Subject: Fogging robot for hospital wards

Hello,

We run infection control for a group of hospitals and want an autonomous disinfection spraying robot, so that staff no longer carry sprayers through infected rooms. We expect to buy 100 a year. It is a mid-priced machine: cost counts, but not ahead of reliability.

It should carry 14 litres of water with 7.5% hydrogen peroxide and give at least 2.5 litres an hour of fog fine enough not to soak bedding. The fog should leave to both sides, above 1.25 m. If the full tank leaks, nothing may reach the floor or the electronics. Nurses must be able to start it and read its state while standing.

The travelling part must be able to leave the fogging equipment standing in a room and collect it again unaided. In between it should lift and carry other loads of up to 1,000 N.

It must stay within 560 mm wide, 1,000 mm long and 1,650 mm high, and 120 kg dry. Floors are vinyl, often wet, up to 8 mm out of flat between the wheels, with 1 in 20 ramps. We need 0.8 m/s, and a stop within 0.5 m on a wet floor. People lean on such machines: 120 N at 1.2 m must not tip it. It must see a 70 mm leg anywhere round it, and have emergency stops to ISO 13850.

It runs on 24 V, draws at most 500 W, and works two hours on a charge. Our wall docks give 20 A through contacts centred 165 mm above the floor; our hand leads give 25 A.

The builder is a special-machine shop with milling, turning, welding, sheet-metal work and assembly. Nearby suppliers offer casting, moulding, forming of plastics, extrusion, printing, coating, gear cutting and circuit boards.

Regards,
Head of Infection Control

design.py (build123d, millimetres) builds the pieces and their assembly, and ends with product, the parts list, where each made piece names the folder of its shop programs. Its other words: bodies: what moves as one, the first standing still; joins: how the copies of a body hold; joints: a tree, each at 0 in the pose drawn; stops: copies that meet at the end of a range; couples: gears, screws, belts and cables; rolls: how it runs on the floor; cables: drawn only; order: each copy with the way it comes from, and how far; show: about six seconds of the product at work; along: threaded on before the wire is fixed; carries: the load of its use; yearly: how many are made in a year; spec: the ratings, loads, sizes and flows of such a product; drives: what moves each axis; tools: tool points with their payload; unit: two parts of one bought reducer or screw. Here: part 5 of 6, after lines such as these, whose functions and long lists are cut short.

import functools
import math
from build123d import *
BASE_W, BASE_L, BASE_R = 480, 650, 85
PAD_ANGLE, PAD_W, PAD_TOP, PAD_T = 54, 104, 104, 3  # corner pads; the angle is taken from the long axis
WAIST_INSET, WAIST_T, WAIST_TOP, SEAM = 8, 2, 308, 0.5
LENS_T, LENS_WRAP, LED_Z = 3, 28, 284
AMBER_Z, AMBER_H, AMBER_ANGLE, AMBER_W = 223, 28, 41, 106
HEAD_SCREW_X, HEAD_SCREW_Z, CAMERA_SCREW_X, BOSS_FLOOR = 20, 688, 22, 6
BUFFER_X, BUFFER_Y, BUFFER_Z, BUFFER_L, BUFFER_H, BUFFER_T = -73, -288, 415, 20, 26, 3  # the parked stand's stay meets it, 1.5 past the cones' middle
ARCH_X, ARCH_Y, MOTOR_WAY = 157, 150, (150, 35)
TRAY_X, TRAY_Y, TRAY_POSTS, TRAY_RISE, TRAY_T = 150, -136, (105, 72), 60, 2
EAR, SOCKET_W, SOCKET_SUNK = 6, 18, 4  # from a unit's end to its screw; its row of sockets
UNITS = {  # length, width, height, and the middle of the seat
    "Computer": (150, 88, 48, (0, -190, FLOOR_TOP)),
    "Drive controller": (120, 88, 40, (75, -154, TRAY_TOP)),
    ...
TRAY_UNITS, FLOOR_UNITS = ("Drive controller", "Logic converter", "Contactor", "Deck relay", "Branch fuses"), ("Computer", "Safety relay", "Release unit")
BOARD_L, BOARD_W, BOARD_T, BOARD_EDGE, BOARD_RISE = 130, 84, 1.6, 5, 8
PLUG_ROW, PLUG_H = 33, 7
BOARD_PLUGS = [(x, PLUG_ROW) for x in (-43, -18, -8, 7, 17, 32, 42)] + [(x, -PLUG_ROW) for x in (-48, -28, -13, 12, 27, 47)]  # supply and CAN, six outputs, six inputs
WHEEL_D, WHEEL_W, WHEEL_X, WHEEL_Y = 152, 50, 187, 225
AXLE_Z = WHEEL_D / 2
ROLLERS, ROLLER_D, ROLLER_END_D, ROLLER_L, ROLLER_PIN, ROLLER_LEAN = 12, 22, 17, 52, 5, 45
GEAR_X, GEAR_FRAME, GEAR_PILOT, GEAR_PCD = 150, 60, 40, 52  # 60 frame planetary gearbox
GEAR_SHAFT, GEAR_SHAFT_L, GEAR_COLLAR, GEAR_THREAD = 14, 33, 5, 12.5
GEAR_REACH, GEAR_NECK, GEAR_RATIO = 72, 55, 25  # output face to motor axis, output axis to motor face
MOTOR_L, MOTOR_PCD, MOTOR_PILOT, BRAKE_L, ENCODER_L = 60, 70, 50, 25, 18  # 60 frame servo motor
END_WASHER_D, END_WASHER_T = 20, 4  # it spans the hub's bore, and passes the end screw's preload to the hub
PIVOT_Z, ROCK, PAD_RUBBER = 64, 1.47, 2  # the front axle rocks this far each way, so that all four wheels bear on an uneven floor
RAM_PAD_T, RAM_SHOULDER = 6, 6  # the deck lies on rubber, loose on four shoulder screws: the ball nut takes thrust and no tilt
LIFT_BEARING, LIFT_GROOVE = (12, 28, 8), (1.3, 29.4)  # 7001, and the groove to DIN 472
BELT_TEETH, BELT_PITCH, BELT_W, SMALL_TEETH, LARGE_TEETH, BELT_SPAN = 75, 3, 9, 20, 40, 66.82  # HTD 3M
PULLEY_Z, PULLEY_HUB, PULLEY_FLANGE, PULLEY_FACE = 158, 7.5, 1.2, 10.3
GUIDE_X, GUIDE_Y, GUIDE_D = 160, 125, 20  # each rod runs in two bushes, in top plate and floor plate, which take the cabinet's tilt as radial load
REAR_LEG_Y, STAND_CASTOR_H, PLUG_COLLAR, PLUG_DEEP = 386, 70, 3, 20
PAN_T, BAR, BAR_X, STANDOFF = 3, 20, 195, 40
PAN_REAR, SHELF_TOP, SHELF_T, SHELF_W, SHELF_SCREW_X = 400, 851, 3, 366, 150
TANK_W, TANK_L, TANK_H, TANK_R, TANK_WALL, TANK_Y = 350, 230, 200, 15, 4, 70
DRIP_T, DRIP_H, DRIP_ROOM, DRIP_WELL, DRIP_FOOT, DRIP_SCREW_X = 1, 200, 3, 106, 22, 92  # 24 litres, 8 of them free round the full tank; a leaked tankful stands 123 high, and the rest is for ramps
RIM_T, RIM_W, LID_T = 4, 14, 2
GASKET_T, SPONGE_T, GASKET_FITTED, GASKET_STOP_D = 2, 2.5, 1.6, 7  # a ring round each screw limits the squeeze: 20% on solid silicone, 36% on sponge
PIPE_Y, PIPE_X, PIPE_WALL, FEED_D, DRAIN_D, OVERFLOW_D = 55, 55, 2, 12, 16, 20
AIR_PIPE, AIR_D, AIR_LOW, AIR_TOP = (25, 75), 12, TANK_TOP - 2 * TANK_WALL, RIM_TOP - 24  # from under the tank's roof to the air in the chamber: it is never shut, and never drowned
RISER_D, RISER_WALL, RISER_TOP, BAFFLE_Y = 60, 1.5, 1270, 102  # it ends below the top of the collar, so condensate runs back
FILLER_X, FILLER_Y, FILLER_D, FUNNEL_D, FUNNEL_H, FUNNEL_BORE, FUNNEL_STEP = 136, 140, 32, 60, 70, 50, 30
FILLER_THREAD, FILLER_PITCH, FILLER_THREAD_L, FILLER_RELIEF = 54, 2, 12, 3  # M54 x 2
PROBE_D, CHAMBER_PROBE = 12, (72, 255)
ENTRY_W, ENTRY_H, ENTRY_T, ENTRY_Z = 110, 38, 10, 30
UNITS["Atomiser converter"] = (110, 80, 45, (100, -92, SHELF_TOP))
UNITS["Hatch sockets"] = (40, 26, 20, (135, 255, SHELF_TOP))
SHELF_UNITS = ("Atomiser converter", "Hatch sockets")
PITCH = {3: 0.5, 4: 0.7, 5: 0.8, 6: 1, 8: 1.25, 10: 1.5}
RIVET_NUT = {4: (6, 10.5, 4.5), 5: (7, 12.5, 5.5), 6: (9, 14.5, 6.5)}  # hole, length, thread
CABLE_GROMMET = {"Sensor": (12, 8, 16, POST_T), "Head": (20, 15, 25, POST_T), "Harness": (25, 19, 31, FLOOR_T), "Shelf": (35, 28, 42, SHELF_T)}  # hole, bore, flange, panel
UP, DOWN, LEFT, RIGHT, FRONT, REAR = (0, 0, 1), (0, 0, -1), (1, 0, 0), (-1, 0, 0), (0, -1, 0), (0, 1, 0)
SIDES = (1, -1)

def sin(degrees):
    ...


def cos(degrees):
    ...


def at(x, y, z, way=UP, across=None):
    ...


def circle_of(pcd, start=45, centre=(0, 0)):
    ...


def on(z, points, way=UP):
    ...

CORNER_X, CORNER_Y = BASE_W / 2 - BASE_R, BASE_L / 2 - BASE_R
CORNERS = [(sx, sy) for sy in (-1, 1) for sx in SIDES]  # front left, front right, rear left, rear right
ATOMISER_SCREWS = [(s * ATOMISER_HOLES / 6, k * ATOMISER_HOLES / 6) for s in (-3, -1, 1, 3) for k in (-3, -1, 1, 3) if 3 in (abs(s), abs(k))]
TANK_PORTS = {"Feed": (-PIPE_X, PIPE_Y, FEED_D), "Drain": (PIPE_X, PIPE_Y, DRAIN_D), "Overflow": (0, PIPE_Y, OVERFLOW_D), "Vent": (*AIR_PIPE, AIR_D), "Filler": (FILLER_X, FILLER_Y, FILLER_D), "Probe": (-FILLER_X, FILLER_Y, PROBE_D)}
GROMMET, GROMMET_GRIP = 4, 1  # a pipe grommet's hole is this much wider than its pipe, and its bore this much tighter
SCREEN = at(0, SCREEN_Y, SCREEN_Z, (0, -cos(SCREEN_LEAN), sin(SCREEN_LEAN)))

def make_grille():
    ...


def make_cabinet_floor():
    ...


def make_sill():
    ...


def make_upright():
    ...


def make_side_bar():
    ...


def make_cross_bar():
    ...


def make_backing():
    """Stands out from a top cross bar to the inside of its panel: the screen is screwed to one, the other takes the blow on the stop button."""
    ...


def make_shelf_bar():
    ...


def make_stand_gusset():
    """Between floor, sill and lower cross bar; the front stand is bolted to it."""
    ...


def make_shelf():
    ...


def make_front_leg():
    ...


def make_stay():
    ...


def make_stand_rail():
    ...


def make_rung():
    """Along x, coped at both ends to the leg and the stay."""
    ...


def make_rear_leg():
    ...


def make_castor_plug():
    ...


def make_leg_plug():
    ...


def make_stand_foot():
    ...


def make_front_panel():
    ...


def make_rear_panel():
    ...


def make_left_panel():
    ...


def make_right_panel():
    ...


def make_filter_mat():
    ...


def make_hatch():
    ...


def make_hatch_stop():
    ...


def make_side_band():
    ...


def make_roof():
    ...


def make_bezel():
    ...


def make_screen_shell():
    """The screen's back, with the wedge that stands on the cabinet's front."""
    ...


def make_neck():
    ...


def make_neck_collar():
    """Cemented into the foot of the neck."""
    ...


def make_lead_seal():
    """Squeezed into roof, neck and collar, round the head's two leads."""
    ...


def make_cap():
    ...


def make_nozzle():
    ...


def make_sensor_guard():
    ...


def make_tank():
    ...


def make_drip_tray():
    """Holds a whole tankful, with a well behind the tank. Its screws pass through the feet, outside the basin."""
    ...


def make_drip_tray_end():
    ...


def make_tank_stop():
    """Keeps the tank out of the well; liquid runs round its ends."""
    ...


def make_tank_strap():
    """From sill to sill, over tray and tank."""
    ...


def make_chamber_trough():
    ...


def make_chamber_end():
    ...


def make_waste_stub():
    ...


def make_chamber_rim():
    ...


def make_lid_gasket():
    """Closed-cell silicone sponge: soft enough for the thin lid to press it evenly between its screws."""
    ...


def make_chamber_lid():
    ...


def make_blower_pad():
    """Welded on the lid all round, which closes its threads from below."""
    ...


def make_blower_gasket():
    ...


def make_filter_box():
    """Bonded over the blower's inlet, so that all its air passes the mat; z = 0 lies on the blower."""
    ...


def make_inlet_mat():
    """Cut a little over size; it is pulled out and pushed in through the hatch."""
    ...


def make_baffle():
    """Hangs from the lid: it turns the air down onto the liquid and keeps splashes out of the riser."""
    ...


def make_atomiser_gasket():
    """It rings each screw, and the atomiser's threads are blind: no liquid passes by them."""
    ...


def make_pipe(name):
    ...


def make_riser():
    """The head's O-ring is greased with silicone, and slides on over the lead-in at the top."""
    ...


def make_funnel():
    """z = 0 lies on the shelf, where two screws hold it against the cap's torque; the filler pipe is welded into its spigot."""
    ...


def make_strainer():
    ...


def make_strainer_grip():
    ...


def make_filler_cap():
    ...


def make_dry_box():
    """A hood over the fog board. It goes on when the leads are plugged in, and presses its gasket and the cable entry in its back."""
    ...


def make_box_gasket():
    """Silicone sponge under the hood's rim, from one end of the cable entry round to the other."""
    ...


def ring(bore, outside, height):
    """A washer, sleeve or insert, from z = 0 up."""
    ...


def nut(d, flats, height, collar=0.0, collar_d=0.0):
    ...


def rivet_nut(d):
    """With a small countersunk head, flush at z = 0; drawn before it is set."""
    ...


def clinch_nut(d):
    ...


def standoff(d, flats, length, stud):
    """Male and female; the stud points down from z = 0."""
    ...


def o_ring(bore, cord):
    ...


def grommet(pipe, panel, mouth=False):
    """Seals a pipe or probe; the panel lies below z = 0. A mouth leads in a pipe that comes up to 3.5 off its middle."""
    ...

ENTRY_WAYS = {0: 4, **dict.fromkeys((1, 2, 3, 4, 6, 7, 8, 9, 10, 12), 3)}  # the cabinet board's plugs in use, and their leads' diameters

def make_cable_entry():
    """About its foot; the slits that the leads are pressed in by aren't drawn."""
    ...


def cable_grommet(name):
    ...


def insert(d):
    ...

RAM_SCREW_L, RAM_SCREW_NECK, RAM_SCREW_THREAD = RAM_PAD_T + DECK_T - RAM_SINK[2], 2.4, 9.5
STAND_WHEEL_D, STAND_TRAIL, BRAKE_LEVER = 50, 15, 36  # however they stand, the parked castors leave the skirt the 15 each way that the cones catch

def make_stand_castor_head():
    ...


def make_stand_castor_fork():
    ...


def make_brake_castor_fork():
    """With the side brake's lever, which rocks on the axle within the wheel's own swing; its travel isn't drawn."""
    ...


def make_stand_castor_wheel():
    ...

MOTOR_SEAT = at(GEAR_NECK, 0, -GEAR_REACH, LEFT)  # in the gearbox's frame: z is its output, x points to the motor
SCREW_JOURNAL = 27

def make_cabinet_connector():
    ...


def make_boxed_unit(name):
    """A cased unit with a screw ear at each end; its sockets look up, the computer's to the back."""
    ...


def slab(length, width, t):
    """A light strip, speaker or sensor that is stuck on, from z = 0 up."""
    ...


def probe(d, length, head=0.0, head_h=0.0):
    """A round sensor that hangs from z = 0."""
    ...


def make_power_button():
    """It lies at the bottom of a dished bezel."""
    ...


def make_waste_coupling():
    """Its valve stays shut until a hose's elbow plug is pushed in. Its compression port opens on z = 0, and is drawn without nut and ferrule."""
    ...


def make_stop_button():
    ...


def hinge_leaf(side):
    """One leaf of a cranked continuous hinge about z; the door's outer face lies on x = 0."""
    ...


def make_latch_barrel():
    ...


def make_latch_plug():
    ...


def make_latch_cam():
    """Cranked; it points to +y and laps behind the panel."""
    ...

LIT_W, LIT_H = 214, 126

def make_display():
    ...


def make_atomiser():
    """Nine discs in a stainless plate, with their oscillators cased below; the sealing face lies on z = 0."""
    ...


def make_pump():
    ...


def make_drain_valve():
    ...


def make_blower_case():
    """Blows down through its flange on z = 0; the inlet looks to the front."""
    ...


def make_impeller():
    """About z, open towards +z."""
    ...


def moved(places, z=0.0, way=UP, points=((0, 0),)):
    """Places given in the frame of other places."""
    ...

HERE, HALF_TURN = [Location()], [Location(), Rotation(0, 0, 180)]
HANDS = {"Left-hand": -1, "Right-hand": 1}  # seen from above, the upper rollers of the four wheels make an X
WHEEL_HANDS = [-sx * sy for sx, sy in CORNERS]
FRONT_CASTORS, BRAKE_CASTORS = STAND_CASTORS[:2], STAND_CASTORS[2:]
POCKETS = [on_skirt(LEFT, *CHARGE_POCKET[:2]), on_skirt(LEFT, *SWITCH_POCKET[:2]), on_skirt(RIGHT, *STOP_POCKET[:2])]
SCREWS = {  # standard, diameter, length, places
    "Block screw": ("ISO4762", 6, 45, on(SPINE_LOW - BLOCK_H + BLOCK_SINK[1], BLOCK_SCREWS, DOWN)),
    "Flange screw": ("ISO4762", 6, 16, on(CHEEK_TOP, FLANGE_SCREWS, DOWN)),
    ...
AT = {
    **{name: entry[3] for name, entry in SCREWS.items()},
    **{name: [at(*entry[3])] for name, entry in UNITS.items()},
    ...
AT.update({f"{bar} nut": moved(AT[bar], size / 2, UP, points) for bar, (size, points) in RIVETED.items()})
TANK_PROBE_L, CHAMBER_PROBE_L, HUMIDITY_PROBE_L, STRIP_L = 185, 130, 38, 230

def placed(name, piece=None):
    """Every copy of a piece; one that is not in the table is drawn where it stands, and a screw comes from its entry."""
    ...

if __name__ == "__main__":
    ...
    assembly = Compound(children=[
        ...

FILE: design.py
        *placed("Grille", make_grille()),  # Grille
        *placed("Speaker", slab(70, 14, 9)),  # Speaker
        *placed("Cabinet floor", make_cabinet_floor()),  # Cabinet floor
        *placed("Sill", make_sill()),  # Sill
        *placed("Sill nut", rivet_nut(4)),  # Sill nut
        *placed("Upright", make_upright()),  # Upright
        *placed("Side bar", make_side_bar()),  # Side bar
        *placed("Cross bar", make_cross_bar()),  # Cross bar
        *placed("Shelf bar", make_shelf_bar()),  # Shelf bar
        *placed("Side bar nut", rivet_nut(4)),  # Side bar nut
        *placed("Cross bar nut", rivet_nut(4)),  # Cross bar nut
        *placed("Shelf bar nut", rivet_nut(4)),  # Shelf bar nut
        *placed("Stand gusset", make_stand_gusset()),  # Stand gusset
        *placed("Backing", make_backing()),  # Backing
        *placed("Shelf", make_shelf()),  # Shelf
        *placed("Shelf grommet", cable_grommet("Shelf")),  # Shelf grommet
        *placed("Shelf nut", clinch_nut(4)),  # Shelf nut
        *placed("Shelf screw"),  # Shelf screw
        *placed("Cabinet connector", make_cabinet_connector()),  # Cabinet connector
        *placed("Connector screw"),  # Connector screw
        *placed("Front leg", make_front_leg()),  # Front leg
        *placed("Stay", make_stay()),  # Stay
        *placed("Stand rail", make_stand_rail()),  # Stand rail
        *placed("Rung", make_rung()),  # Rung
        *placed("Stand foot", make_stand_foot()),  # Stand foot
        *placed("Stand bolt"),  # Stand bolt
        *placed("Rear leg", make_rear_leg()),  # Rear leg
        *placed("Leg plug", make_leg_plug()),  # Leg plug
        *placed("Leg bolt"),  # Leg bolt
        *placed("Castor plug", make_castor_plug()),  # Castor plug
        *placed("Stand castor head", make_stand_castor_head()),  # Stand castor head
        *placed("Stand castor fork", make_stand_castor_fork()),  # Stand castor fork
        *placed("Stand castor wheel", make_stand_castor_wheel()),  # Stand castor wheel
        *placed("Brake castor head", make_stand_castor_head()),  # Brake castor head
        *placed("Brake castor fork", make_brake_castor_fork()),  # Brake castor fork
        *placed("Brake castor wheel", make_stand_castor_wheel()),  # Brake castor wheel
        *placed("Panel post", standoff(4, 8, STANDOFF, 10)),  # Panel post
        *placed("Front panel", make_front_panel()),  # Front panel
        *placed("Rear panel", make_rear_panel()),  # Rear panel
        *placed("End panel screw"),  # End panel screw
        *placed("Left panel", make_left_panel()),  # Left panel
        *placed("Right panel", make_right_panel()),  # Right panel
        *placed("Filter mat", make_filter_mat()),  # Filter mat
        *placed("Side band", make_side_band()),  # Side band
        *placed("Band screw"),  # Band screw
        *placed("Roof", make_roof()),  # Roof
        *placed("Roof screw"),  # Roof screw
        *placed("Hatch", make_hatch()),  # Hatch
        *placed("Hatch stop", make_hatch_stop()),  # Hatch stop
        *placed("Hinge frame leaf", hinge_leaf(-1)),  # Hinge frame leaf
        *placed("Hinge door leaf", hinge_leaf(1)),  # Hinge door leaf
        *placed("Latch barrel", make_latch_barrel()),  # Latch barrel
        *placed("Latch plug", make_latch_plug()),  # Latch plug
        *placed("Latch cam", make_latch_cam()),  # Latch cam
        *placed("Latch nut", nut(16, 19, 2.5)),  # Latch nut
        *placed("Power button", make_power_button()),  # Power button
        *placed("Stop button", make_stop_button()),  # Stop button
        *placed("Stop nut", ring(22, 29, 6)),  # Stop nut
        *placed("Screen screw"),  # Screen screw
        *placed("Screen insert", insert(5)),  # Screen insert
        *placed("Screen shell", make_screen_shell()),  # Screen shell
        *placed("Bezel", make_bezel()),  # Bezel
        *placed("Bezel screw"),  # Bezel screw
        *placed("Display", make_display()),  # Display
        *placed("Display panel", slab(LIT_W, LIT_H, 1)),  # Display panel
        *placed("Drip tray", make_drip_tray()),  # Drip tray
        *placed("Drip tray end", make_drip_tray_end()),  # Drip tray end
        *placed("Tank stop", make_tank_stop()),  # Tank stop
        *placed("Drip tray screw"),  # Drip tray screw
        *placed("Leak sensor", slab(30, 20, 12)),  # Leak sensor
        *placed("Tank", make_tank()),  # Tank
        *placed("Tank strap", make_tank_strap()),  # Tank strap
        *placed("Tank strap screw"),  # Tank strap screw
        *placed("Feed grommet", grommet(FEED_D, TANK_WALL, True)),  # Feed grommet
        *placed("Drain grommet", grommet(DRAIN_D, TANK_WALL, True)),  # Drain grommet
        *placed("Overflow grommet", grommet(OVERFLOW_D, TANK_WALL, True)),  # Overflow grommet
        *placed("Vent grommet", grommet(AIR_D, TANK_WALL, True)),  # Vent grommet
        *placed("Filler grommet", grommet(FILLER_D, TANK_WALL, True)),  # Filler grommet
        *placed("Probe grommet", grommet(PROBE_D, TANK_WALL)),  # Probe grommet
        *placed("Tank probe", probe(PROBE_D, TANK_PROBE_L, 22, 14)),  # Tank probe
        *placed("Chamber trough", make_chamber_trough()),  # Chamber trough
        *placed("Chamber end", make_chamber_end()),  # Chamber end
        *placed("Waste stub", make_waste_stub()),  # Waste stub
        *placed("Waste coupling", make_waste_coupling()),  # Waste coupling
        *placed("Chamber rim", make_chamber_rim()),  # Chamber rim
        *placed("Chamber screw"),  # Chamber screw
        *placed("Overflow pipe", make_pipe("Overflow pipe")),  # Overflow pipe
        *placed("Vent pipe", make_pipe("Vent pipe")),  # Vent pipe
        *placed("Feed stub", make_pipe("Feed stub")),  # Feed stub
        *placed("Drain stub", make_pipe("Drain stub")),  # Drain stub
        *placed("Dip pipe", make_pipe("Dip pipe")),  # Dip pipe
        *placed("Drain pipe", make_pipe("Drain pipe")),  # Drain pipe
        *placed("Pump", make_pump()),  # Pump
        *placed("Drain valve", make_drain_valve()),  # Drain valve
        *placed("Atomiser", make_atomiser()),  # Atomiser
        *placed("Atomiser gasket", make_atomiser_gasket()),  # Atomiser gasket
        *placed("Atomiser screw"),  # Atomiser screw
        *placed("Gasket stop", ring(4.3, GASKET_STOP_D, GASKET_FITTED)),  # Gasket stop
        *placed("Lid gasket", make_lid_gasket()),  # Lid gasket
        *placed("Chamber lid", make_chamber_lid()),  # Chamber lid
        *placed("Baffle", make_baffle()),  # Baffle
        *placed("Riser", make_riser()),  # Riser
        *placed("Lid screw"),  # Lid screw
        *placed("Blower pad", make_blower_pad()),  # Blower pad
        *placed("Blower gasket", make_blower_gasket()),  # Blower gasket
        *placed("Blower case", make_blower_case()),  # Blower case
        *placed("Impeller", make_impeller()),  # Impeller
        *placed("Blower screw"),  # Blower screw
        *placed("Filter box", make_filter_box()),  # Filter box
        *placed("Inlet mat", make_inlet_mat()),  # Inlet mat
        *placed("Lid grommet", grommet(PROBE_D, LID_T)),  # Lid grommet
        *placed("Chamber probe", probe(PROBE_D, CHAMBER_PROBE_L, 22, 14)),  # Chamber probe
        *placed("Funnel", make_funnel()),  # Funnel
        *placed("Funnel screw"),  # Funnel screw
        *placed("Filler pipe", make_pipe("Filler pipe")),  # Filler pipe
        *placed("Strainer", make_strainer()),  # Strainer
        *placed("Strainer grip", make_strainer_grip()),  # Strainer grip
        *placed("Filler cap", make_filler_cap()),  # Filler cap
        *placed("Filler seal", o_ring(46.5, 2)),  # Filler seal
        *placed("Dry box", make_dry_box()),  # Dry box
        *placed("Box gasket", make_box_gasket()),  # Box gasket
        *placed("Cable entry", make_cable_entry()),  # Cable entry
        *placed("Dry box screw"),  # Dry box screw
        *placed("Atomiser converter", make_boxed_unit("Atomiser converter")),  # Atomiser converter
        *placed("Hatch sockets", make_boxed_unit("Hatch sockets")),  # Hatch sockets
        *placed("Converter screw"),  # Converter screw
        *placed("Neck", make_neck()),  # Neck
        *placed("Neck collar", make_neck_collar()),  # Neck collar
        *placed("Neck screw"),  # Neck screw
        *placed("Riser seal", o_ring(RISER_D, 2.5)),  # Riser seal
        *placed("Lead seal", make_lead_seal()),  # Lead seal
        *placed("Cap", make_cap()),  # Cap
        *placed("Nozzle", make_nozzle()),  # Nozzle
        *placed("Sensor guard", make_sensor_guard()),  # Sensor guard
        *placed("Humidity probe", probe(PROBE_D, HUMIDITY_PROBE_L)),  # Humidity probe
        *placed("Head light strip", slab(STRIP_L, 10, 2)),  # Head light strip
    ])


# ======== The product
WHITE, BLACK, GREY, SLATE, BLUE = "#eeece6", "#17181a", "#85878a", "#3a3c41", "#1c7df0"
STEEL, ALLOY, SHEET_ALLOY, STAINLESS = "mild steel S235", "aluminium 6061-T6", "aluminium 5052-H32", "stainless steel 316"
MADE = [  # material, finish, pieces
    (STEEL, f"{SLATE} paint", ["Floor plate", "Spine", "Ballast", "Front beam", "Rear beam", "Cheek", "Axle flange", "Pivot sleeve", "Corner seat", "Pillar", "Top rail", "Front rail", "Mast arm", "Bridge", "Bridge rib", "Switch plate", "Skirt bracket", "Lidar seat", "Battery strap"]),
    (STEEL, f"{BLACK} paint", ["Top plate", "Mast post", "Cabinet floor", "Sill", "Upright", "Side bar", "Cross bar", "Shelf bar", "Stand gusset", "Backing"]),
    (STEEL, f"{WHITE} paint", ["Front leg", "Stay", "Stand rail", "Rung", "Stand foot", "Rear leg", "Leg plug", "Castor plug"]),
    ("hardened shaft steel", "steel", ["Pivot shaft", "Guide rod"]),
    (ALLOY, "aluminium", ["Pivot block", "Wheel centre", "Screw cup", "Ram", "Rod flange", "Cone"]),
    (SHEET_ALLOY, "aluminium", ["Electronics tray", "Shelf"]),
    (SHEET_ALLOY, f"{BLACK} paint", ["Deck", "Front apron", "Rear apron", "Well liner", "Front waist", "Rear waist"]),
    (SHEET_ALLOY, f"{WHITE} paint", ["Left panel", "Right panel", "Roof", "Hatch", "Hatch stop"]),
    (STAINLESS, "stainless steel", ["Drip tray", "Drip tray end", "Tank stop", "Tank strap", "Chamber trough", "Chamber end", "Waste stub", "Chamber rim", "Chamber lid", "Blower pad", "Baffle", "Riser", "Overflow pipe", "Vent pipe", "Feed stub", "Drain stub", "Dip pipe", "Drain pipe", "Strainer", "Strainer grip"]),
    ("PC-ABS", f"{WHITE} plastic", ["Skirt", "Top cover", "Front panel", "Rear panel"]),
    ("ABS", f"{WHITE} plastic", ["Side band"]),
    ("ABS", f"{GREY} plastic", ["Trim"]),
    ("acrylic", "#111c36 plastic", ["Corner filler"]),
    ("acrylic", f"{BLUE} plastic", ["End lens", "Side lens"]),
    ("acrylic", f"{BLACK} plastic", ["Visor", "Oval pane", "Slit pane", "Grille"]),
    ("resin", f"{BLUE} plastic", ["Eye"]),
    ("resin", "#f2c230 plastic", ["Amber lens"]),
    ("PA12", f"{WHITE} paint", ["Mast shell", "Mast back", "Head shell", "Screen shell"]),
    ("PVC", f"{WHITE} plastic", ["Cap", "Nozzle", "Neck collar"]),
    ("PVC", "#5f74d8 plastic", ["Neck"]),
    ("PA12", f"{SLATE} paint", ["Bezel", "Sensor guard", "Charge pocket", "Corner pad"]),
    ("PA12", f"{GREY} paint", ["Switch pocket", "Stop pocket"]),
    ("PA12", f"{GREY} plastic", ["Cover lug", "Dry box", "Filter box", "Belt guard"]),
    ("HDPE", "#e4e6df plastic", ["Tank"]),
    ("PP", f"{WHITE} plastic", ["Funnel", "Filler pipe", "Filler cap"]),
    ("silicone", "#d9dbd6 rubber", ["Atomiser gasket"]),
    ("rubber", "black rubber", ["Ram pad"]),
    ("foam", "#d9dbd6 rubber", ["Lid gasket", "Blower gasket", "Box gasket"]),  # closed-cell silicone sponge
    ("foam", f"{SLATE} rubber", ["Filter mat", "Inlet mat", "Strap cushion"]),
    ("FR4", "#1d6b3a plastic", ["IO board"]),
]


def unit(name, finish, grams=None, **more):
    return {"bought": name, "finish": finish, **({"grams": grams} if grams else {}), **more}


def thread(male, d, start, end, pitch=None):
    return {"male": male, "d": d, "pitch": pitch or PITCH[d], "from": list(start), "to": list(end)}


def tapped(d, depth, places):
    return [thread(False, d, place.position, (place * Location((0, 0, -depth))).position) for place in places]


def spacer_threads(d, length, stud):
    return [thread(True, d, (0, 0, 0), (0, 0, -stud)), *tapped(d, min(length - 1.5, 3 * d), [at(0, 0, length)])]


def panel_nut(d, flats, height):
    return unit(f"thin panel nut M{d}x1, hexagon {flats}, {height} thick, brass", "chrome", material="brass C360", threads=[thread(False, d, (0, 0, 0), (0, 0, height), 1)])


def riveted(d, wet=False):
    _, length, threaded = RIVET_NUT[d]
    return {**unit(f"blind rivet nut M{d}, small countersunk head, sheet 0.5-3, {'stainless' if wet else 'steel'}", METAL, threads=[thread(False, d, (0, 0, threaded - length), (0, 0, -length))]), **(RUSTPROOF if wet else {})}


THREADS = {"Funnel": [thread(False, FILLER_THREAD, (0, 0, FUNNEL_H), (0, 0, FUNNEL_H - FILLER_THREAD_L), FILLER_PITCH)], "Filler cap": [thread(True, FILLER_THREAD, (0, 0, -FILLER_RELIEF), (0, 0, -FILLER_THREAD_L), FILLER_PITCH)]}
DARK, METAL, RUBBER = f"{BLACK} plastic", "zinc steel", {"finish": "black rubber", "material": "rubber EPDM"}
STAND_CASTOR, WHEEL = f"short-trail swivel castor 50 x 18, offset {STAND_TRAIL}, stem M10 x 15, 40 kg", f"{{}} mecanum wheel {WHEEL_D} x {WHEEL_W}, {ROLLERS} polyurethane rollers on ball bearings, 60 kg"
BRAKE_CASTOR, CASTOR_STEM = f"short-trail swivel castor 50 x 18, offset {STAND_TRAIL}, stem M10 x 15, side brake, 40 kg", [thread(True, 10, (0, 0, 0), (0, 0, 15))]
GEARBOX, MOTOR = f"planetary gearbox {GEAR_RATIO}:1 with angled input, 60 frame, 40 N m, 900 N radial", "brushless servo motor 24 V 110 W, 0.35 N m, 3000 rpm, with 0.32 N m brake and 1024-line encoder"
BALL_SCREW, LIFT_MOTOR = "ball screw 16 x 5 with flanged nut, ends machined", "brushless gear motor 24 V 20 W, 240 rpm, 0.5 N m, with brake and encoder"
PIANO_HINGE, CAM_LATCH, BLOWER, DISPLAY = "cranked continuous hinge 260 long, aluminium, for spot welding", "quarter-turn cam latch 16 mm, with wing and detent", "centrifugal fan with brushless motor 24 V 20 W, 60 m3/h, IP55, with inlet grille", "touch display 10.1 inch, 24 V 10 W, Ethernet"
PANEL_THREAD, GROMMET_NAME = [thread(True, 22, (0, 0, 0), (0, 0, -14), 1)], "pipe seal for a {} mm pipe in a {} mm hole, EPDM"
RUSTPROOF = {"finish": "stainless steel", "material": STAINLESS}  # A4, wherever peroxide or its fog gets
WET_SCREWS = [f"{place} screw" for place in ("Connector", "Drip tray", "Tank strap", "Shelf", "Chamber", "Atomiser", "Lid", "Blower", "Funnel", "Dry box", "Converter", "Neck", "Roof", "Band", "End panel")] + ["Stand bolt", "Leg bolt"]
CAMERA_THREADS = tapped(3, 6, on(0, [(s * CAMERA_SCREW_X, 0) for s in SIDES], DOWN))
BOUGHT = {
    **{name: {"bought": f"{kind} {'M' * (kind != 'TAPPING')}{d}x{length}", **(RUSTPROOF if name in WET_SCREWS else {})} for name, (kind, d, length, _) in SCREWS.items()},
    **{f"{name} rim": unit(WHEEL.format(name.lower()), "aluminium", 760) for name in HANDS}, **{f"{name} roller": unit(WHEEL.format(name.lower()), f"{SLATE} plastic", 36) for name in HANDS},
    "Bump pad": unit(f"self-adhesive rubber strip 12 x {PAD_RUBBER}, 60 long", **RUBBER), "Dock buffer": unit(f"self-adhesive rubber buffer {BUFFER_L} x {BUFFER_H} x {BUFFER_T}", **RUBBER),
    "Stand castor head": unit(STAND_CASTOR, METAL, 37, threads=CASTOR_STEM), "Stand castor fork": unit(STAND_CASTOR, METAL, 57), "Stand castor wheel": unit(STAND_CASTOR, f"{SLATE} plastic", 32),
    "Brake castor head": unit(BRAKE_CASTOR, METAL, 37, threads=CASTOR_STEM), "Brake castor fork": unit(BRAKE_CASTOR, METAL, 72), "Brake castor wheel": unit(BRAKE_CASTOR, f"{SLATE} plastic", 32),
    "Pivot bush": unit("flanged plain bush 16 x 18 x 17, flange 24, plastic", f"{SLATE} plastic", 2),
    "Gearbox case": unit(GEARBOX, "aluminium", 1250, threads=tapped(5, 14, on(0, circle_of(GEAR_PCD))) + tapped(4, 12, moved([MOTOR_SEAT], 0, UP, circle_of(MOTOR_PCD)))),

    "Gearbox output": unit(GEARBOX, "steel", 260, threads=tapped(5, GEAR_THREAD, [at(0, 0, GEAR_SHAFT_L)])), "Gearbox input": unit(GEARBOX, "steel", 100),
    "Drive stator": unit(MOTOR, f"{BLACK} paint", 500), "Drive rotor": unit(MOTOR, "steel", 240), "Drive brake": unit(MOTOR, "steel", 210), "Drive encoder": unit(MOTOR, DARK, 45),
    "Gearbox key": unit("parallel key DIN6885 A 5 x 5 x 20, steel C45", "steel"),
    "Lift circlip": unit("bore circlip DIN 472 28 x 1.2, groove 29.4 x 1.3", "blackened steel", material="spring steel"),
    "Rod washer": unit("large or penny washer M8, 30 x 1.5, zinc steel", METAL), "Wheel washer": unit(f"shaft end washer M5, {END_WASHER_D} x {END_WASHER_T}, zinc steel", METAL),
    "Lift bearing outer": unit("angular contact ball bearing 7001, 12 x 28 x 8, sealed", "steel", 15), "Lift bearing inner": unit("angular contact ball bearing 7001, 12 x 28 x 8, sealed", "steel", 7),
    "Ball screw": unit(BALL_SCREW, "steel", 225, threads=[thread(True, 12, (0, 0, -2 * LIFT_BEARING[2] + 1), (0, 0, -SCREW_JOURNAL), 1)]), "Ball nut": unit(BALL_SCREW, "steel", 240),
    "Bearing lock nut": unit("bearing lock nut M12 x 1 with collar", "blackened steel", 12, threads=[thread(False, 12, (0, 0, 0), (0, 0, 10), 1)]),
    "Lift motor case": unit(LIFT_MOTOR, "aluminium", 520), "Lift motor shaft": unit(LIFT_MOTOR, "steel", 30),
    "Large pulley": unit("timing pulley HTD 3M, 40 teeth, 9 mm belt, one flange, bore 10", "aluminium", 45, threads=tapped(5, 9, [at(0, -14, PULLEY_HUB / 2, FRONT)])),
    "Small pulley": unit("timing pulley HTD 3M, 20 teeth, 9 mm belt, one flange, bore 6", "aluminium", 11, threads=tapped(3, 4, [at(0, -7, PULLEY_HUB / 2, FRONT)])),
    "Belt": {"bought": f"timing belt round-tooth {BELT_PITCH} mm, {BELT_W} wide, endless, {BELT_TEETH * BELT_PITCH} long, {BELT_TEETH} teeth", "finish": "black rubber", "material": "rubber", "flexible": True},
    "Limit switch": unit("inductive safety proximity sensor M8 x 1, 24 V, 3 mm range", "chrome", 15, threads=[thread(True, 8, (0, 0, 0), (0, 0, 30), 1)]),
    "Hand-over sensor": unit("inductive safety proximity sensor M8 x 1, 24 V, 3 mm range on steel and aluminium alike", "chrome", 15, threads=[thread(True, 8, (0, 0, 0), (0, 0, 30), 1)]),
    "Ram screw": unit(f"shoulder screw {RAM_SHOULDER} x {RAM_SCREW_L}, M5, ISO 7379, 12.9", "blackened steel", threads=[thread(True, 5, (0, 0, -RAM_SCREW_NECK), (0, 0, -RAM_SCREW_THREAD))]),
    "Switch nut": panel_nut(8, 13, 4), "Panel nut": panel_nut(22, 25, 3), "Latch nut": panel_nut(16, 19, 2.5),
    "Guide bush": unit("square-flanged linear ball bearing LMK20UU, 882 N", "steel", 145),
    "Latch magnet": unit("permanent holding magnet 50 mm, 150 N, released by 24 V 8 W, flanged", METAL, 330),
    "Deck connector": unit("spring-contact connector, 24 V 25 A, 12 signals and a pilot pair that makes last, sealed pad half", DARK, 55),
    "Cabinet connector": unit("spring-contact connector, 24 V 25 A, 12 signals and a pilot pair that makes last, pin half", DARK, 70),
    "Computer": unit("fanless computer 12 V 25 W, with CAN, Ethernet, Wi-Fi and inertial sensor", f"{SLATE} paint", 900),
    "Drive controller": unit("five-axis servo controller 24 V, 20 A peak an axis, with separate logic and lift supplies, brake outputs, an enable for each axis, safe-speed output, jog input and CAN", f"{BLACK} paint", 520),
    "Deck relay": unit("two-pole DC relay 24 V 30 A, with precharge", DARK, 60), "Release unit": unit("DC backup module 24 V 3 A, with 0.8 Ah reserve cell, charger and diode outputs", DARK, 260),
    "Logic converter": unit("DC converter 24 V to 12 V 60 W", "aluminium", 80), "Atomiser converter": unit("DC converter 24 V to 48 V 300 W, potted, with enable input", "aluminium", 600),
    "Contactor": unit("DC contactor 24 V 80 A", DARK, 130), "Safety relay": unit("configurable safety relay 24 V 3 W, twelve two-channel inputs, with muting, enabling input and field-set outputs", "#e2b714 plastic", 190),
    "Main fuse": unit("slow fuse 50 A 32 V in its holder", DARK, 35), "Branch fuses": unit("electronic fuses 20 A and 7.5 A, 32 V, that reset when switched off", DARK, 45),
    "Battery": unit("LiFePO4 battery 24 V 54 Ah, with protection board, thermistor and fused charge port", "#23477d plastic", 12000),
    "Tray post": unit("brass pillar M5 x 60, male and female", "brass", 27, threads=spacer_threads(5, TRAY_RISE, 8)),
    "Board post": unit("brass pillar M3 x 8, male and female", "brass", 2, threads=spacer_threads(3, BOARD_RISE, 6)),
    "Panel post": unit("stainless pillar M4 x 40, male and female", "stainless steel", 14, threads=spacer_threads(4, STANDOFF, 10)),
    "Spine nut": riveted(6), "Top rail nut": riveted(5), "Mast arm nut": riveted(5), **dict.fromkeys(("Sill nut", "Side bar nut", "Cross bar nut", "Shelf bar nut"), riveted(4, wet=True)),
    **dict.fromkeys(("Tray nut", "Post nut"), {"bought": "CLINCH M4"}), "Shelf nut": {"bought": "CLINCH M4", **RUSTPROOF}, "Board nut": {"bought": "CLINCH M3", **RUSTPROOF}, "Flange nut": {"bought": "CLINCH M6"},
    "Gasket stop": unit(f"spacer ring 4.3 x {GASKET_STOP_D} x {GASKET_FITTED}, stainless", "stainless steel", material=STAINLESS), "Screen insert": {"bought": "INSERT M5x8"}, "Mast insert": {"bought": "INSERT M4x8"},
    "Lidar": unit("2D safety lidar 12 V 4 W, 270 degrees, switchable field sets, two-channel protective field output, Ethernet", DARK, 280), "Floor camera": unit("floor depth camera 5 V 2 W, USB", DARK, 45), "Ranger": unit("upward range sensor 5 V", DARK, 10),
    "Depth camera": unit("stereo depth camera 5 V 2 W, USB", DARK, 72, threads=CAMERA_THREADS), "Marker reader": unit("infrared marker reader 5 V 1 W, USB", DARK, 35, threads=CAMERA_THREADS), "Eye camera": unit("board camera 5 V 1 W, USB", DARK, 6),
    "Sonar": unit("ultrasonic sensor 14 mm, 5 V, with plug", f"{SLATE} plastic", 4), "Touch button": unit("capacitive touch button 36 mm, 5 V, with plug", "#c9c7c2 plastic", 9), "Speaker": unit("boxed speaker 4 ohm 3 W", DARK, 14),
    "Band light strip": unit("LED strip 24 V 2 W, blue, 230 long", f"{BLUE} plastic", 6), "Head light strip": unit("LED strip 24 V 2 W, blue, 230 long, IP67", "#5f74d8 plastic", 8),
    "Amber strip": unit("LED strip 24 V 1 W, amber, 90 long", "#f2c230 plastic", 3), "Eye light ring": unit("LED ring 60 mm, 24 V 1 W, blue", f"{BLUE} plastic", 5),
    "Charge socket": unit("keyed charging socket 22 mm, 30 V 25 A, with reverse blocking", DARK, 35, threads=PANEL_THREAD), "Main switch": unit("rotary main switch 22 mm, 32 V 63 A", "#c8201c plastic", 45, threads=PANEL_THREAD),
    "Release switch": unit("selector switch 22 mm, 24 V 6 A, three positions, one with spring return", f"{SLATE} plastic", 40, threads=PANEL_THREAD),
    "Power button": unit("push button 22 mm with dished bezel, 24 V", "#a9a7a2 plastic", 30, threads=PANEL_THREAD), "Stop button": unit("emergency stop button 22 mm, 40 mm head, twist release, 2 NC", "#c8201c plastic", 60, threads=[thread(True, 22, (0, 0, 0), (0, 0, -14), 1.5)]),
    "Stop nut": unit("ring nut M22 x 1.5 of a stop button", DARK, 3, threads=[thread(False, 22, (0, 0, 0), (0, 0, 6), 1.5)]),
    "Dock contacts": unit("charging contact block 30 V 20 A, with reverse blocking", f"{SLATE} plastic", 140),
    "Hinge frame leaf": unit(PIANO_HINGE, f"{WHITE} paint", 17, material=SHEET_ALLOY), "Hinge door leaf": unit(PIANO_HINGE, f"{WHITE} paint", 15, material=SHEET_ALLOY),
    "Latch barrel": unit(CAM_LATCH, "chrome", 13, threads=[thread(True, 16, (0, 0, 0), (0, 0, -12), 1)]), "Latch plug": unit(CAM_LATCH, f"{SLATE} paint", 14), "Latch cam": unit(CAM_LATCH, METAL, 9),
    "Display": unit(DISPLAY, DARK, 640), "Display panel": unit(DISPLAY, "#c9cdf5 plastic", 60),
    **{f"{name} grommet": {"bought": GROMMET_NAME.format(d, d + GROMMET) + ", with lead-in" * (name != "Probe"), **RUBBER} for name, (_, _, d) in TANK_PORTS.items()},
    "Lid grommet": {"bought": GROMMET_NAME.format(PROBE_D, PROBE_D + GROMMET), **RUBBER},
    **{f"{name} grommet": {"bought": f"push-in cable grommet, bore {bore}, for a {hole} mm hole in a {panel} mm panel, EPDM", **RUBBER} for name, (hole, bore, _, panel) in CABLE_GROMMET.items()},
    "Lead seal": unit("silicone bung for a 9 mm hole, with two 3 mm ways", "#d9dbd6 rubber", material="silicone"),
    "Tank probe": unit("capacitive level probe 24 V, 185 long, PTFE sheath", f"{WHITE} plastic", 55), "Chamber probe": unit("capacitive level probe 24 V, 130 long, PTFE sheath", f"{WHITE} plastic", 45),
    "Humidity probe": unit("humidity and peroxide probe 12 mm, 24 V", f"{GREY} plastic", 12),
    "Leak sensor": unit("optical leak sensor 24 V, PFA, self-adhesive", f"{WHITE} plastic", 15), "Hatch sockets": unit("block of three keyed sockets, 24 V, IP67", DARK, 35),
    "Cable entry": {"bought": f"slit cable entry {ENTRY_W} x {ENTRY_H}, {len(ENTRY_WAYS)} ways, EPDM", **RUBBER},
    "Waste coupling": unit("valved quick coupling, 16 mm compression port, PP", f"{WHITE} plastic", 20),
    "Atomiser": unit("ultrasonic atomiser, 9 discs of 1.7 MHz, 48 V 250 W, stainless, with dry-run cut-out", "stainless steel", 1500, threads=tapped(4, 10, on(0, ATOMISER_SCREWS))),
    "Pump": unit("self-priming inline pump 24 V 10 W, 12 mm compression ports, PP", DARK, 190), "Drain valve": unit("solenoid valve 24 V 5 W, 16 mm compression ports, PP", f"{GREY} plastic", 180),
    "Blower case": unit(BLOWER, DARK, 210), "Impeller": unit(BLOWER, f"{SLATE} plastic", 45),
    "Filler seal": {"bought": "ORING 46.5x2", **RUBBER}, "Riser seal": {"bought": f"ORING {RISER_D}x2.5", **RUBBER},
}


def copies(*names):
    """All copies of the pieces named; a name with its number stands for that copy alone."""
    return [copy for name in names for copy in ([name] if name.rpartition("-")[2].isdigit() else [f"{name}-{k + 1}" for k in range(len(AT.get(name, HERE)))])]


def share(k, parts, *names):
    """The k-th of so many equal shares of each piece's copies."""
    return [copy for each in map(copies, names) for copy in each[k * len(each) // parts:(k + 1) * len(each) // parts]]


def joined(how, pieces, to):
    """Joins each copy to its share of the others."""
    pieces, to = copies(*pieces), copies(*to)
    many = max(len(pieces), len(to))
    return [[pieces[k * len(pieces) // many], to[k * len(to) // many], how] for k in range(many)]


def join(how, *pairs):
    return [entry for a, b in pairs for entry in joined(how, [a], [b])]


def put(names, way=UP, travel=60, **more):
    return {"put": [copy for name in names for copy in ([name] if name[0] == "@" else copies(name))], "from": list(way), "travel": travel, **more}


def led(names, *path):
    return {"put": put(names)["put"], "path": [list(move) for move in path]}


def fit(*names, travel=None, sense=1):
    """Each copy comes in along its own axis; those that come the same way share a step."""
    steps = []
    for name in names:
        ways = {}
        for copy in copies(name):
            piece, _, number = copy.rpartition("-")
            way = Plane(AT[piece][int(number) - 1]).z_dir * sense
            ways.setdefault(tuple(round(a, 4) + 0 for a in way), []).append(copy)
        steps += [put(each, way, travel or SCREWS[piece][2] + 2) for way, each in ways.items()]
    return steps


def group(name, *steps):
    return {"group": name, "steps": list(steps)}


WHEEL_NAMES, CARRIERS = ["front left", "front right", "rear left", "rear right"], ["front axle", "front axle", "chassis", "chassis"]


def wheel_copies(k):
    """The rim of the k-th wheel, and its rollers."""
    name = next(name for name, hand in HANDS.items() if hand == WHEEL_HANDS[k])
    return share(k // 2, 2, f"{name} rim", f"{name} roller")


def drive_steps(k):
    """Gearbox and motor are joined on the bench and come up inside their cheek; hub and wheel go on from outside."""
    (sx, sy), name = CORNERS[k], f"{WHEEL_NAMES[k]} drive"
    out, middle, own = (sx, 0, 0), (0, -sy, 0), lambda *names: share(k, 4, *names)
    return [group(name, put(own("Gearbox case", "Gearbox output", "Gearbox input")), put(own("Drive stator", "Drive rotor", "Drive brake", "Drive encoder"), middle, 40), put(own("Motor screw"), middle, 20)),
            led([f"@{name}"], (-sx * (GEAR_SHAFT_L + 0.5), 0, 0), (0, 0, -80)), *fit(*own("Gearbox screw")), *fit(*own("Gearbox key"), travel=10),
            put(own("Wheel centre"), out, 35), put(own("Wheel washer"), out, 10), *fit(*own("Wheel screw")), put(wheel_copies(k), out, 45), *fit(*own("Rim screw"))]


def axle_steps():
    """Each axle is built on the bench with its drives, and screwed up under the chassis."""
    cheeks = lambda *ks: [put([f"Cheek-{k + 1}"], (CORNERS[k][0], 0, 0), 20) for k in ks]
    return [group("front axle", put(["Front beam"]), *cheeks(0, 1), put(["Pivot sleeve"], REAR, 40), *fit("Pivot bush", travel=20), *drive_steps(0), *drive_steps(1),
                  put(["Pivot shaft"], FRONT, 150), put(["Pivot block-1"], FRONT, 25), put(["Pivot block-2"], REAR, 25), *fit("Pivot set screw", travel=14)),
            put(["Bump pad"], DOWN, 10), put(["@front axle"], DOWN, 130), *fit("Block screw"),
            group("rear axle", put(["Rear beam"]), *cheeks(2, 3), put(["Axle flange"], UP, 10), *drive_steps(2), *drive_steps(3)), put(["@rear axle"], DOWN, 130), *fit("Flange screw", travel=80)]


def strap_steps(strap, k):
    return group(f"strap {k}", put([strap]), put([f"Strap cushion-{k}"], DOWN, 210))


CHASSIS_STEPS = [
    put(["Floor plate"]), put(["Flange nut"], UP, 5), put(["Spine", "Ballast"], DOWN), put(["Lidar seat", "Corner seat"]), put(["Skirt bracket"]), put(["Pillar"]), put(["Bridge"], UP, 160), put(["Bridge rib"], FRONT, 70), put(["Top rail"]), put(["Front rail"]), put(["Mast arm"], FRONT, 20),
    put(["Switch plate"]), *fit("Spine nut", "Top rail nut", "Mast arm nut", "Harness grommet", travel=18),
    group("screw", put(["Screw cup"]), *[put(share(k, 2, "Lift bearing outer", "Lift bearing inner"), UP, 25) for k in (0, 1)], put(["Lift circlip"], UP, 10), put(["Ball screw", "Ball nut"]), put(["Bearing lock nut"], DOWN, 40)),
    put(["@screw"]), *fit("Cup screw"), put(["Ram"]), *fit("Ball nut screw"), put(share(0, 2, "Switch nut"), FRONT, 40), put(["Limit switch", "Hand-over sensor"], LEFT, 25), put(share(1, 2, "Switch nut"), LEFT, 20),
    put(["Main fuse"]), *fit("Fuse screw"), put(["Lift motor case", "Lift motor shaft"]), *fit("Lift motor screw"),
    put(["Large pulley"], DOWN, 25), put(["Belt"], DOWN, 25), put(["Small pulley"], DOWN, 25), led(["Large pulley set screw", "Small pulley set screw"], (0, -45, 0), (0, 0, 250)),
    led(["Belt guard"], (0, 0, -32), (0, -90, 0), (0, 0, 250)), *fit("Guard screw", travel=100),
    led(["Computer"], (0, 0, 60), (0, 30, 0), (0, 0, 200)), put(FLOOR_UNITS[1:], UP, 200), *fit("Computer screw"), put(["Tray post"], UP, 15),
    group("tray", put(["Electronics tray"]), put(["Tray nut", *share(0, 2, "Board nut")], DOWN, 5), put(TRAY_UNITS), *fit("Tray unit screw"), put(share(0, 2, "Board post")), put(["IO board-1"]), *fit(*share(0, 2, "Board screw"))),
    led(["@tray"], (0, 0, 10), (0, 8, 0), (0, 0, 200)), *fit("Tray screw"), put(["Lidar-1"], FRONT, 80), put(["Lidar-2", "Lidar-3"]), *fit("Lidar screw"),
    put(["Skirt"], UP, 300), *[put([f"Corner pad-{k + 1}"], (sx * sin(PAD_ANGLE), sy * cos(PAD_ANGLE), 0), 30) for k, (sx, sy) in enumerate(CORNERS)],
    *[step for k, (cup, *fittings) in enumerate((("Charge pocket", "Charge socket"), ("Switch pocket", "Main switch"), ("Stop pocket", "Stop button-1", "Stop nut-1", "Release switch")))
      for step in (group(cup, put([cup]), *fit(*fittings, f"Panel nut-{k + 1}", travel=50)), put([f"@{cup}"], Plane(POCKETS[k]).z_dir, 80))],
    *fit("Floor camera", "Dock contacts", travel=25),
    put(["Front waist", "Rear waist"], UP, 130), *fit("Waist screw"), *fit("Band light strip", travel=10), put(["Trim-1"], FRONT, 330), put(["Trim-2"], REAR, 330),
    *[put([f"{name}-{k + 1}"], (s * sin(AMBER_ANGLE), -cos(AMBER_ANGLE), 0), 30) for k, s in enumerate(SIDES) for name in ("Amber strip", "Amber lens")],
    put(["End lens", "Side lens"]), put(["Corner filler"]),
    group("top plate", put(["Top plate"]), put(["Mast post"]), *fit("Post nut", travel=5), *fit("Sensor grommet", "Head grommet", travel=10),
          put(share(0, 2, "Guide bush"), UP, 40), *fit(*share(0, 2, "Guide bush screw"))),
    put(["@top plate"], UP, 100), *fit("Top plate screw"),
    # both plates are cut to one pattern; the lower bushes find their places on the rods, and are tightened from below
    *[step for k in range(4) for step in (group(f"rod {k + 1}", put(share(k, 4, "Guide rod")), put(share(k, 4, "Rod flange"), UP, 25), *fit(*share(k, 4, "Rod screw"))), put([f"@rod {k + 1}"], UP, 190))],
    put(share(1, 2, "Guide bush"), DOWN, 50), *fit(*share(1, 2, "Guide bush screw")), put(["Rod washer"], DOWN, 10), *fit("Rod stop screw"),
    group("cover", put(["Top cover"]), put(["Well liner"]), put(["Cover lug"], DOWN), put(["Ranger"], UP, 30)), put(["@cover"], UP, 410), *fit("Cover screw"),
    put(["Depth camera", "Marker reader"], FRONT, 20), *fit("Camera screw"), put(["Mast back"], UP, 390),
    group("mast front", put(["Mast shell"]), *fit("Mast insert", travel=12), *fit("Oval pane", "Slit pane", "Touch button", "Sonar", "Dock buffer", travel=25)), put(["@mast front"], FRONT, 60), *fit("Mast screw", travel=45),
    group("sensor head", put(["Head shell"]), put(["Grille"]), led(["Speaker"], (0, 0, -12), (0, -50, 0))), put(["@sensor head"], UP, 75), *fit("Head screw", travel=45),
    group("face", put(["Visor"]), put(["Eye"], REAR, 15), put(["Eye light ring"], REAR, 15), put(["Eye camera"], REAR, 15), *fit("Eye screw")), put(["@face"], FRONT, 25),
    # drives and battery go in last, as they come out for service: the drives from below, the battery through the deck's opening
    *axle_steps(),
    put(["Battery"], UP, 300), strap_steps("Battery strap-1", 1), put(["@strap 1"], UP, 300), *fit("Battery strap screw"),
    group("deck", put(["Deck"]), put(["Front apron"], FRONT, 270), put(["Rear apron"], REAR, 270), put(["Cone"]), *fit("Cone screw"), put(["Latch magnet", "Deck connector"], DOWN, 20), *fit("Deck unit screw")),
    put(["Ram pad"], UP, 10), put(["@deck"], UP, 70), *fit("Ram screw", travel=22), *fit("Rod flange screw"),
]


def stand_castor(piece, k):
    return put(share(k, 2, f"{piece} head", f"{piece} fork", f"{piece} wheel"), DOWN, 20)


def gasket(name, first, last, way=UP):
    """A gasket, and the rings that limit its squeeze."""
    return put([name], way, 20), put([f"Gasket stop-{k}" for k in range(first, last + 1)], way, 10)


CABINET_STEPS = [
    put(["Cabinet floor"]), put(["Sill"]), put(["Upright"]), put(["Stand gusset"], FRONT), *fit("Cross bar", "Side bar-1", "Side bar-3", travel=30), put(["Side bar-2", "Side bar-4"]), put(["Shelf bar"], UP, 30), *fit("Backing", travel=25),
    *fit("Sill nut", "Side bar nut", "Cross bar nut", "Shelf bar nut", travel=15),
    group("stand", put(["Stand foot"]), put(["Front leg"], FRONT), put(["Rung"], LEFT, 30), put(["Stay"], LEFT, 60), put(["Stand rail"], DOWN, 200), put(share(0, 2, "Castor plug"), DOWN, 30), stand_castor("Stand castor", 0), stand_castor("Stand castor", 1)),
    put(["@stand"], FRONT), *fit("Stand bolt"),
    *[step for k in (0, 1) for step in (group(f"leg {k + 1}", put([f"Rear leg-{k + 1}"]), put([f"Leg plug-{k + 1}"], UP, 30), put([f"Castor plug-{k + 3}"], DOWN, 30), stand_castor("Brake castor", k)), put([f"@leg {k + 1}"], DOWN))], *fit("Leg bolt"),
    put(["Cabinet connector"], UP, 20), *fit("Connector screw"), group("drip tray", put(["Drip tray"]), put(["Drip tray end"], UP, DRIP_H + 5), put(["Tank stop"], UP, DRIP_H + 5)), put(["@drip tray"], UP, 900), *fit("Drip tray screw"), put(["Leak sensor"], UP, 900),
    group("tank", put(["Tank"]), put([f"{name} grommet" for name in TANK_PORTS], UP, 15), put(["Tank probe"], UP, 200)), put(["@tank"], UP, 900),
    *[step for k in (1, 2) for step in (strap_steps(f"Tank strap-{k}", k + 1), put([f"@strap {k + 1}"], UP, 900))], *fit("Tank strap screw"),
    group("shelf", put(["Shelf"]), put(["Shelf nut", *share(1, 2, "Board nut")], DOWN, 5), put(["Shelf grommet"], UP, 10),
          group("filler", put(["Funnel"]), put(["Filler pipe"], DOWN, 20), group("strainer", put(["Strainer"]), put(["Strainer grip"], UP, 10)), put(["@strainer"], UP, 35)), put(["@filler"], UP, 310), *fit("Funnel screw")),
    put(["@shelf"], UP, 700), *fit("Shelf screw"), put(share(1, 2, "Board post"), UP, 10), put(["IO board-2"], UP, 20), *fit(*share(1, 2, "Board screw")), put([*SHELF_UNITS, "Cable entry"]), *fit("Converter screw"),
    group("chamber", put(["Chamber trough"]), put(["Chamber end"], UP, 160), put(["Waste stub"], LEFT, 20), put(["Chamber rim"]), put(["Overflow pipe", "Vent pipe", "Feed stub", "Drain stub"], DOWN, 140), *gasket("Atomiser gasket", 1, 12, DOWN), put(["Atomiser"], DOWN), *fit("Atomiser screw"),
          put(["Waste coupling"], LEFT, 20), put(["Pump", "Drain valve"], DOWN, 20), put(["Dip pipe", "Drain pipe"], DOWN, 20)), put(["@chamber"], UP, 860), *fit("Chamber screw"), *gasket("Lid gasket", 13, 20),
    group("lid", put(["Chamber lid"]), put(["Riser"]), put(["Baffle"], DOWN), put(["Blower pad"]), *gasket("Blower gasket", 21, 24), put(["Blower case", "Impeller"]), *fit("Blower screw"), put(["Filter box"], FRONT, 20), put(["Lid grommet"], UP, 15), put(["Chamber probe"], UP, 140)), put(["@lid"], UP, 400), *fit("Lid screw"),
    # the cabinet is wired now, with its sides open; the leads of fog head and power button are plugged in last, through the hatch
    put(["Inlet mat"], FRONT, 15), put(["Box gasket"]), put(["Dry box"]), *fit("Dry box screw"),
    group("filler cap", put(["Filler cap"]), put(["Filler seal"], DOWN, 20)), put(["@filler cap"], UP, 35),
    *fit("Panel post", travel=12), led(["Front panel"], (0, -45, 0), (0, 0, 60)),
    group("back", put(["Rear panel"]), *fit("Stop button-2", "Stop nut-2", travel=50)), put(["@back"], REAR, 70), *fit("End panel screw"),
    group("screen", put(["Screen shell"]), put(["Screen insert"], REAR, 12), *fit("Bezel", travel=30), *fit("Bezel screw", travel=35), put(["Display", "Display panel"], Plane(SCREEN).z_dir, 30)), put(["@screen"], FRONT, 30), *fit("Screen screw"),
    group("left side", put(["Left panel"]), put(["Hatch stop"], RIGHT, 10), put(["Hatch"], LEFT, 20), put(["Hinge frame leaf", "Hinge door leaf"], RIGHT, 20),  # welded, then coated
          put(["Latch barrel", "Latch plug"], LEFT, 20), put(["Latch nut"], RIGHT, 20), put(["Latch cam"], RIGHT, 20), put(["Filter mat-1"], RIGHT, 10), *fit("Power button", "Panel nut-4", travel=35)),
    put(["@left side"], LEFT), group("right side", put(["Right panel"]), put(["Filter mat-2"], LEFT, 10)), put(["@right side"], RIGHT), *fit("Side band", travel=20), *fit("Band screw"),
    group("fog head", put(["Roof"]), put(["Neck"]), group("collar", put(["Neck collar"]), put(["Riser seal"], DOWN, 20)), put(["@collar"], UP, 130), *fit("Neck screw"), put(["Lead seal"], DOWN, 30), put(["Head light strip"], DOWN, 10),
          group("cap", put(["Cap"]), put(["Sensor guard"]), put(["Humidity probe"], DOWN, 50), *fit("Nozzle", travel=15)), put(["@cap"])), put(["@fog head"]), *fit("Roof screw"),
]


def flat(steps):
    return [copy for step in steps for copy in (flat(step["steps"]) if "steps" in step else step["put"]) if copy[0] != "@"]


DRIVE_PIECES = ("Cheek", "Gearbox case", "Gearbox screw", "Drive stator", "Drive brake", "Drive encoder", "Motor screw")
HUB_PIECES = ("Gearbox output", "Gearbox key", "Wheel centre", "Wheel washer", "Wheel screw", "Rim screw")
WHEEL_ROLLERS = [(f"{name} roller {n}", f"{name} wheel", copy) for k, name in enumerate(WHEEL_NAMES) for n, copy in enumerate(wheel_copies(k)[1:], 1)]
CASTOR_SETS = [(piece.lower(), piece, places) for piece, places in (("Stand castor", FRONT_CASTORS), ("Brake castor", BRAKE_CASTORS))]
MOVING = {
    "front axle": copies("Front beam", "Pivot sleeve", "Pivot bush") + share(0, 2, *DRIVE_PIECES),
    **{f"{name} wheel": share(k, 4, *HUB_PIECES) + wheel_copies(k)[:1] for k, name in enumerate(WHEEL_NAMES)},
    **{f"{name} rotor": share(k, 4, "Drive rotor", "Gearbox input") for k, name in enumerate(WHEEL_NAMES)},
    **{body: [copy] for body, _, copy in WHEEL_ROLLERS},
    **{f"{body} {part} {k}": [f"{piece} {part}-{k}"] for body, piece, places in CASTOR_SETS for part in ("fork", "wheel") for k in range(1, len(places) + 1)},
    "deck": copies("Deck", "Front apron", "Rear apron", "Ram", "Ball nut", "Ball nut screw", "Ram pad", "Ram screw", "Guide rod", "Rod flange", "Rod screw", "Rod flange screw", "Rod washer", "Rod stop screw", "Cone", "Cone screw", "Latch magnet", "Deck connector", "Deck unit screw"),
    "lift screw": copies("Ball screw", "Lift bearing inner", "Bearing lock nut", "Large pulley", "Large pulley set screw"),
    "lift motor": copies("Lift motor shaft", "Small pulley", "Small pulley set screw"),
    "hatch": copies("Hatch", "Hinge door leaf", "Latch barrel", "Latch nut"),
    "latch": copies("Latch plug", "Latch cam"),
    "filler cap": copies("Filler cap", "Filler seal"),
    "impeller": copies("Impeller"),
}


def joint(name, kind, parent, place, axis, **more):
    return {"name": name, "type": kind, "on": parent, "moves": name, "at": list(place), "axis": list(axis), **more}


def hinge_of(name, parent, copy):
    """A hinge about the copy's own z."""
    piece, _, number = copy.rpartition("-")
    frame = Plane(AT[piece][int(number) - 1])
    return joint(name, "hinge", parent, frame.origin, frame.z_dir)


def castor_joints(body, piece, places):
    axles = [Plane(place * at(STAND_TRAIL, 0, STAND_WHEEL_D / 2 - STAND_CASTOR_H, REAR)) for place in places]
    return [entry for k, (place, axle) in enumerate(zip(places, axles), 1)
            for entry in (joint(f"{body} fork {k}", "hinge", "cabinet", place.position, UP), joint(f"{body} wheel {k}", "hinge", f"{body} fork {k}", axle.origin, axle.z_dir))]


def point(copy, x=0.0, y=0.0, z=0.0):
    """A point given in a copy's own frame."""
    piece, _, number = copy.rpartition("-")
    return tuple((AT[piece][int(number) - 1] * Location((x, y, z))).position)


def socket(name, along=0, across=0):
    length, width, height, _ = UNITS[name]
    if name == "Computer":
        return point("Computer-1", along, width / 2 - SOCKET_SUNK, height / 2)
    return point(f"{name}-1", along, across + (length > 100) * (width - SOCKET_W) / 2, height - SOCKET_SUNK)


def plug(board, k):
    return point(f"IO board-{board}", *BOARD_PLUGS[k], BOARD_T + PLUG_H)


def cable(d, *way, finish="black rubber"):
    """Straight runs between the points, with rounded corners; a name says which body carries the points after it."""
    stops, body = [], "chassis"
    for entry in way:
        if isinstance(entry, str):
            body = entry
        else:
            stops.append((body, Vector(entry)))
    runs = [b - a for (_, a), (_, b) in zip(stops, stops[1:])]
    room = [run.length / (2 if 0 < k < len(runs) - 1 else 1) - 0.3 for k, run in enumerate(runs)]
    through = [(*stops[0], runs[0])]
    for k, ((body, corner), before, after) in enumerate(zip(stops[1:], runs, runs[1:])):
        back = min(BEND_RATIO * d * math.tan(math.radians(before.get_angle(after) / 2)), *room[k:k + 2])
        through += [(body, corner - before.normalized() * back, before), (body, corner + after.normalized() * back, after)]
    through.append((*stops[-1], runs[-1]))
    return {"d": d, "finish": finish, "through": [[body, [round(a, 1) for a in place], [round(a, 3) for a in run.normalized()]] for body, place, run in through]}


def from_motor(k, encoder=False):
    """From a wheel motor or its encoder, under the floor plate and inside the guide rod, to the grommet that both leads come up through."""
    sx, sy = CORNERS[k]
    start = point(f"Drive encoder-{k + 1}", 0, 22, ENCODER_L / 2) if encoder else point(f"Drive stator-{k + 1}", 0, GEAR_FRAME / 2, MOTOR_L - 15)
    inside, x = [sx * (way + (-5 if encoder else 5)) for way in (GUIDE_X - 35, MOTOR_WAY[0])]
    past_rod = [] if encoder else [(inside, sy * (GUIDE_Y - 55), AXLE_Z)]
    return [CARRIERS[k], start, (inside, start[1], AXLE_Z), "chassis", *past_rod, (x, sy * MOTOR_WAY[1], AXLE_Z)]


def through_entry(k):
    """From a plug of the cabinet board, up to the height of the dry box's cable entry."""
    x, y, _ = plug(2, k)
    return ["cabinet", plug(2, k), (x, y, SHELF_TOP + ENTRY_Z)]


def round_corner(sx, sy):
    """The way between two light strips, behind a corner of the light band."""
    r = BASE_R - WAIST_INSET + 1.7
    arc = [(sx * (CORNER_X + r / cos(11) * sin(a)), sy * (CORNER_Y + r / cos(11) * cos(a)), LED_Z) for a in (11, 34, 56, 79)]
    return [(sx * STRIP_L / 2, sy * (CORNER_Y + r), LED_Z), *arc, (sx * (CORNER_X + r), sy * (CORNER_Y + STRIP_L) / 2, LED_Z)]


BEND_RATIO = 3.3
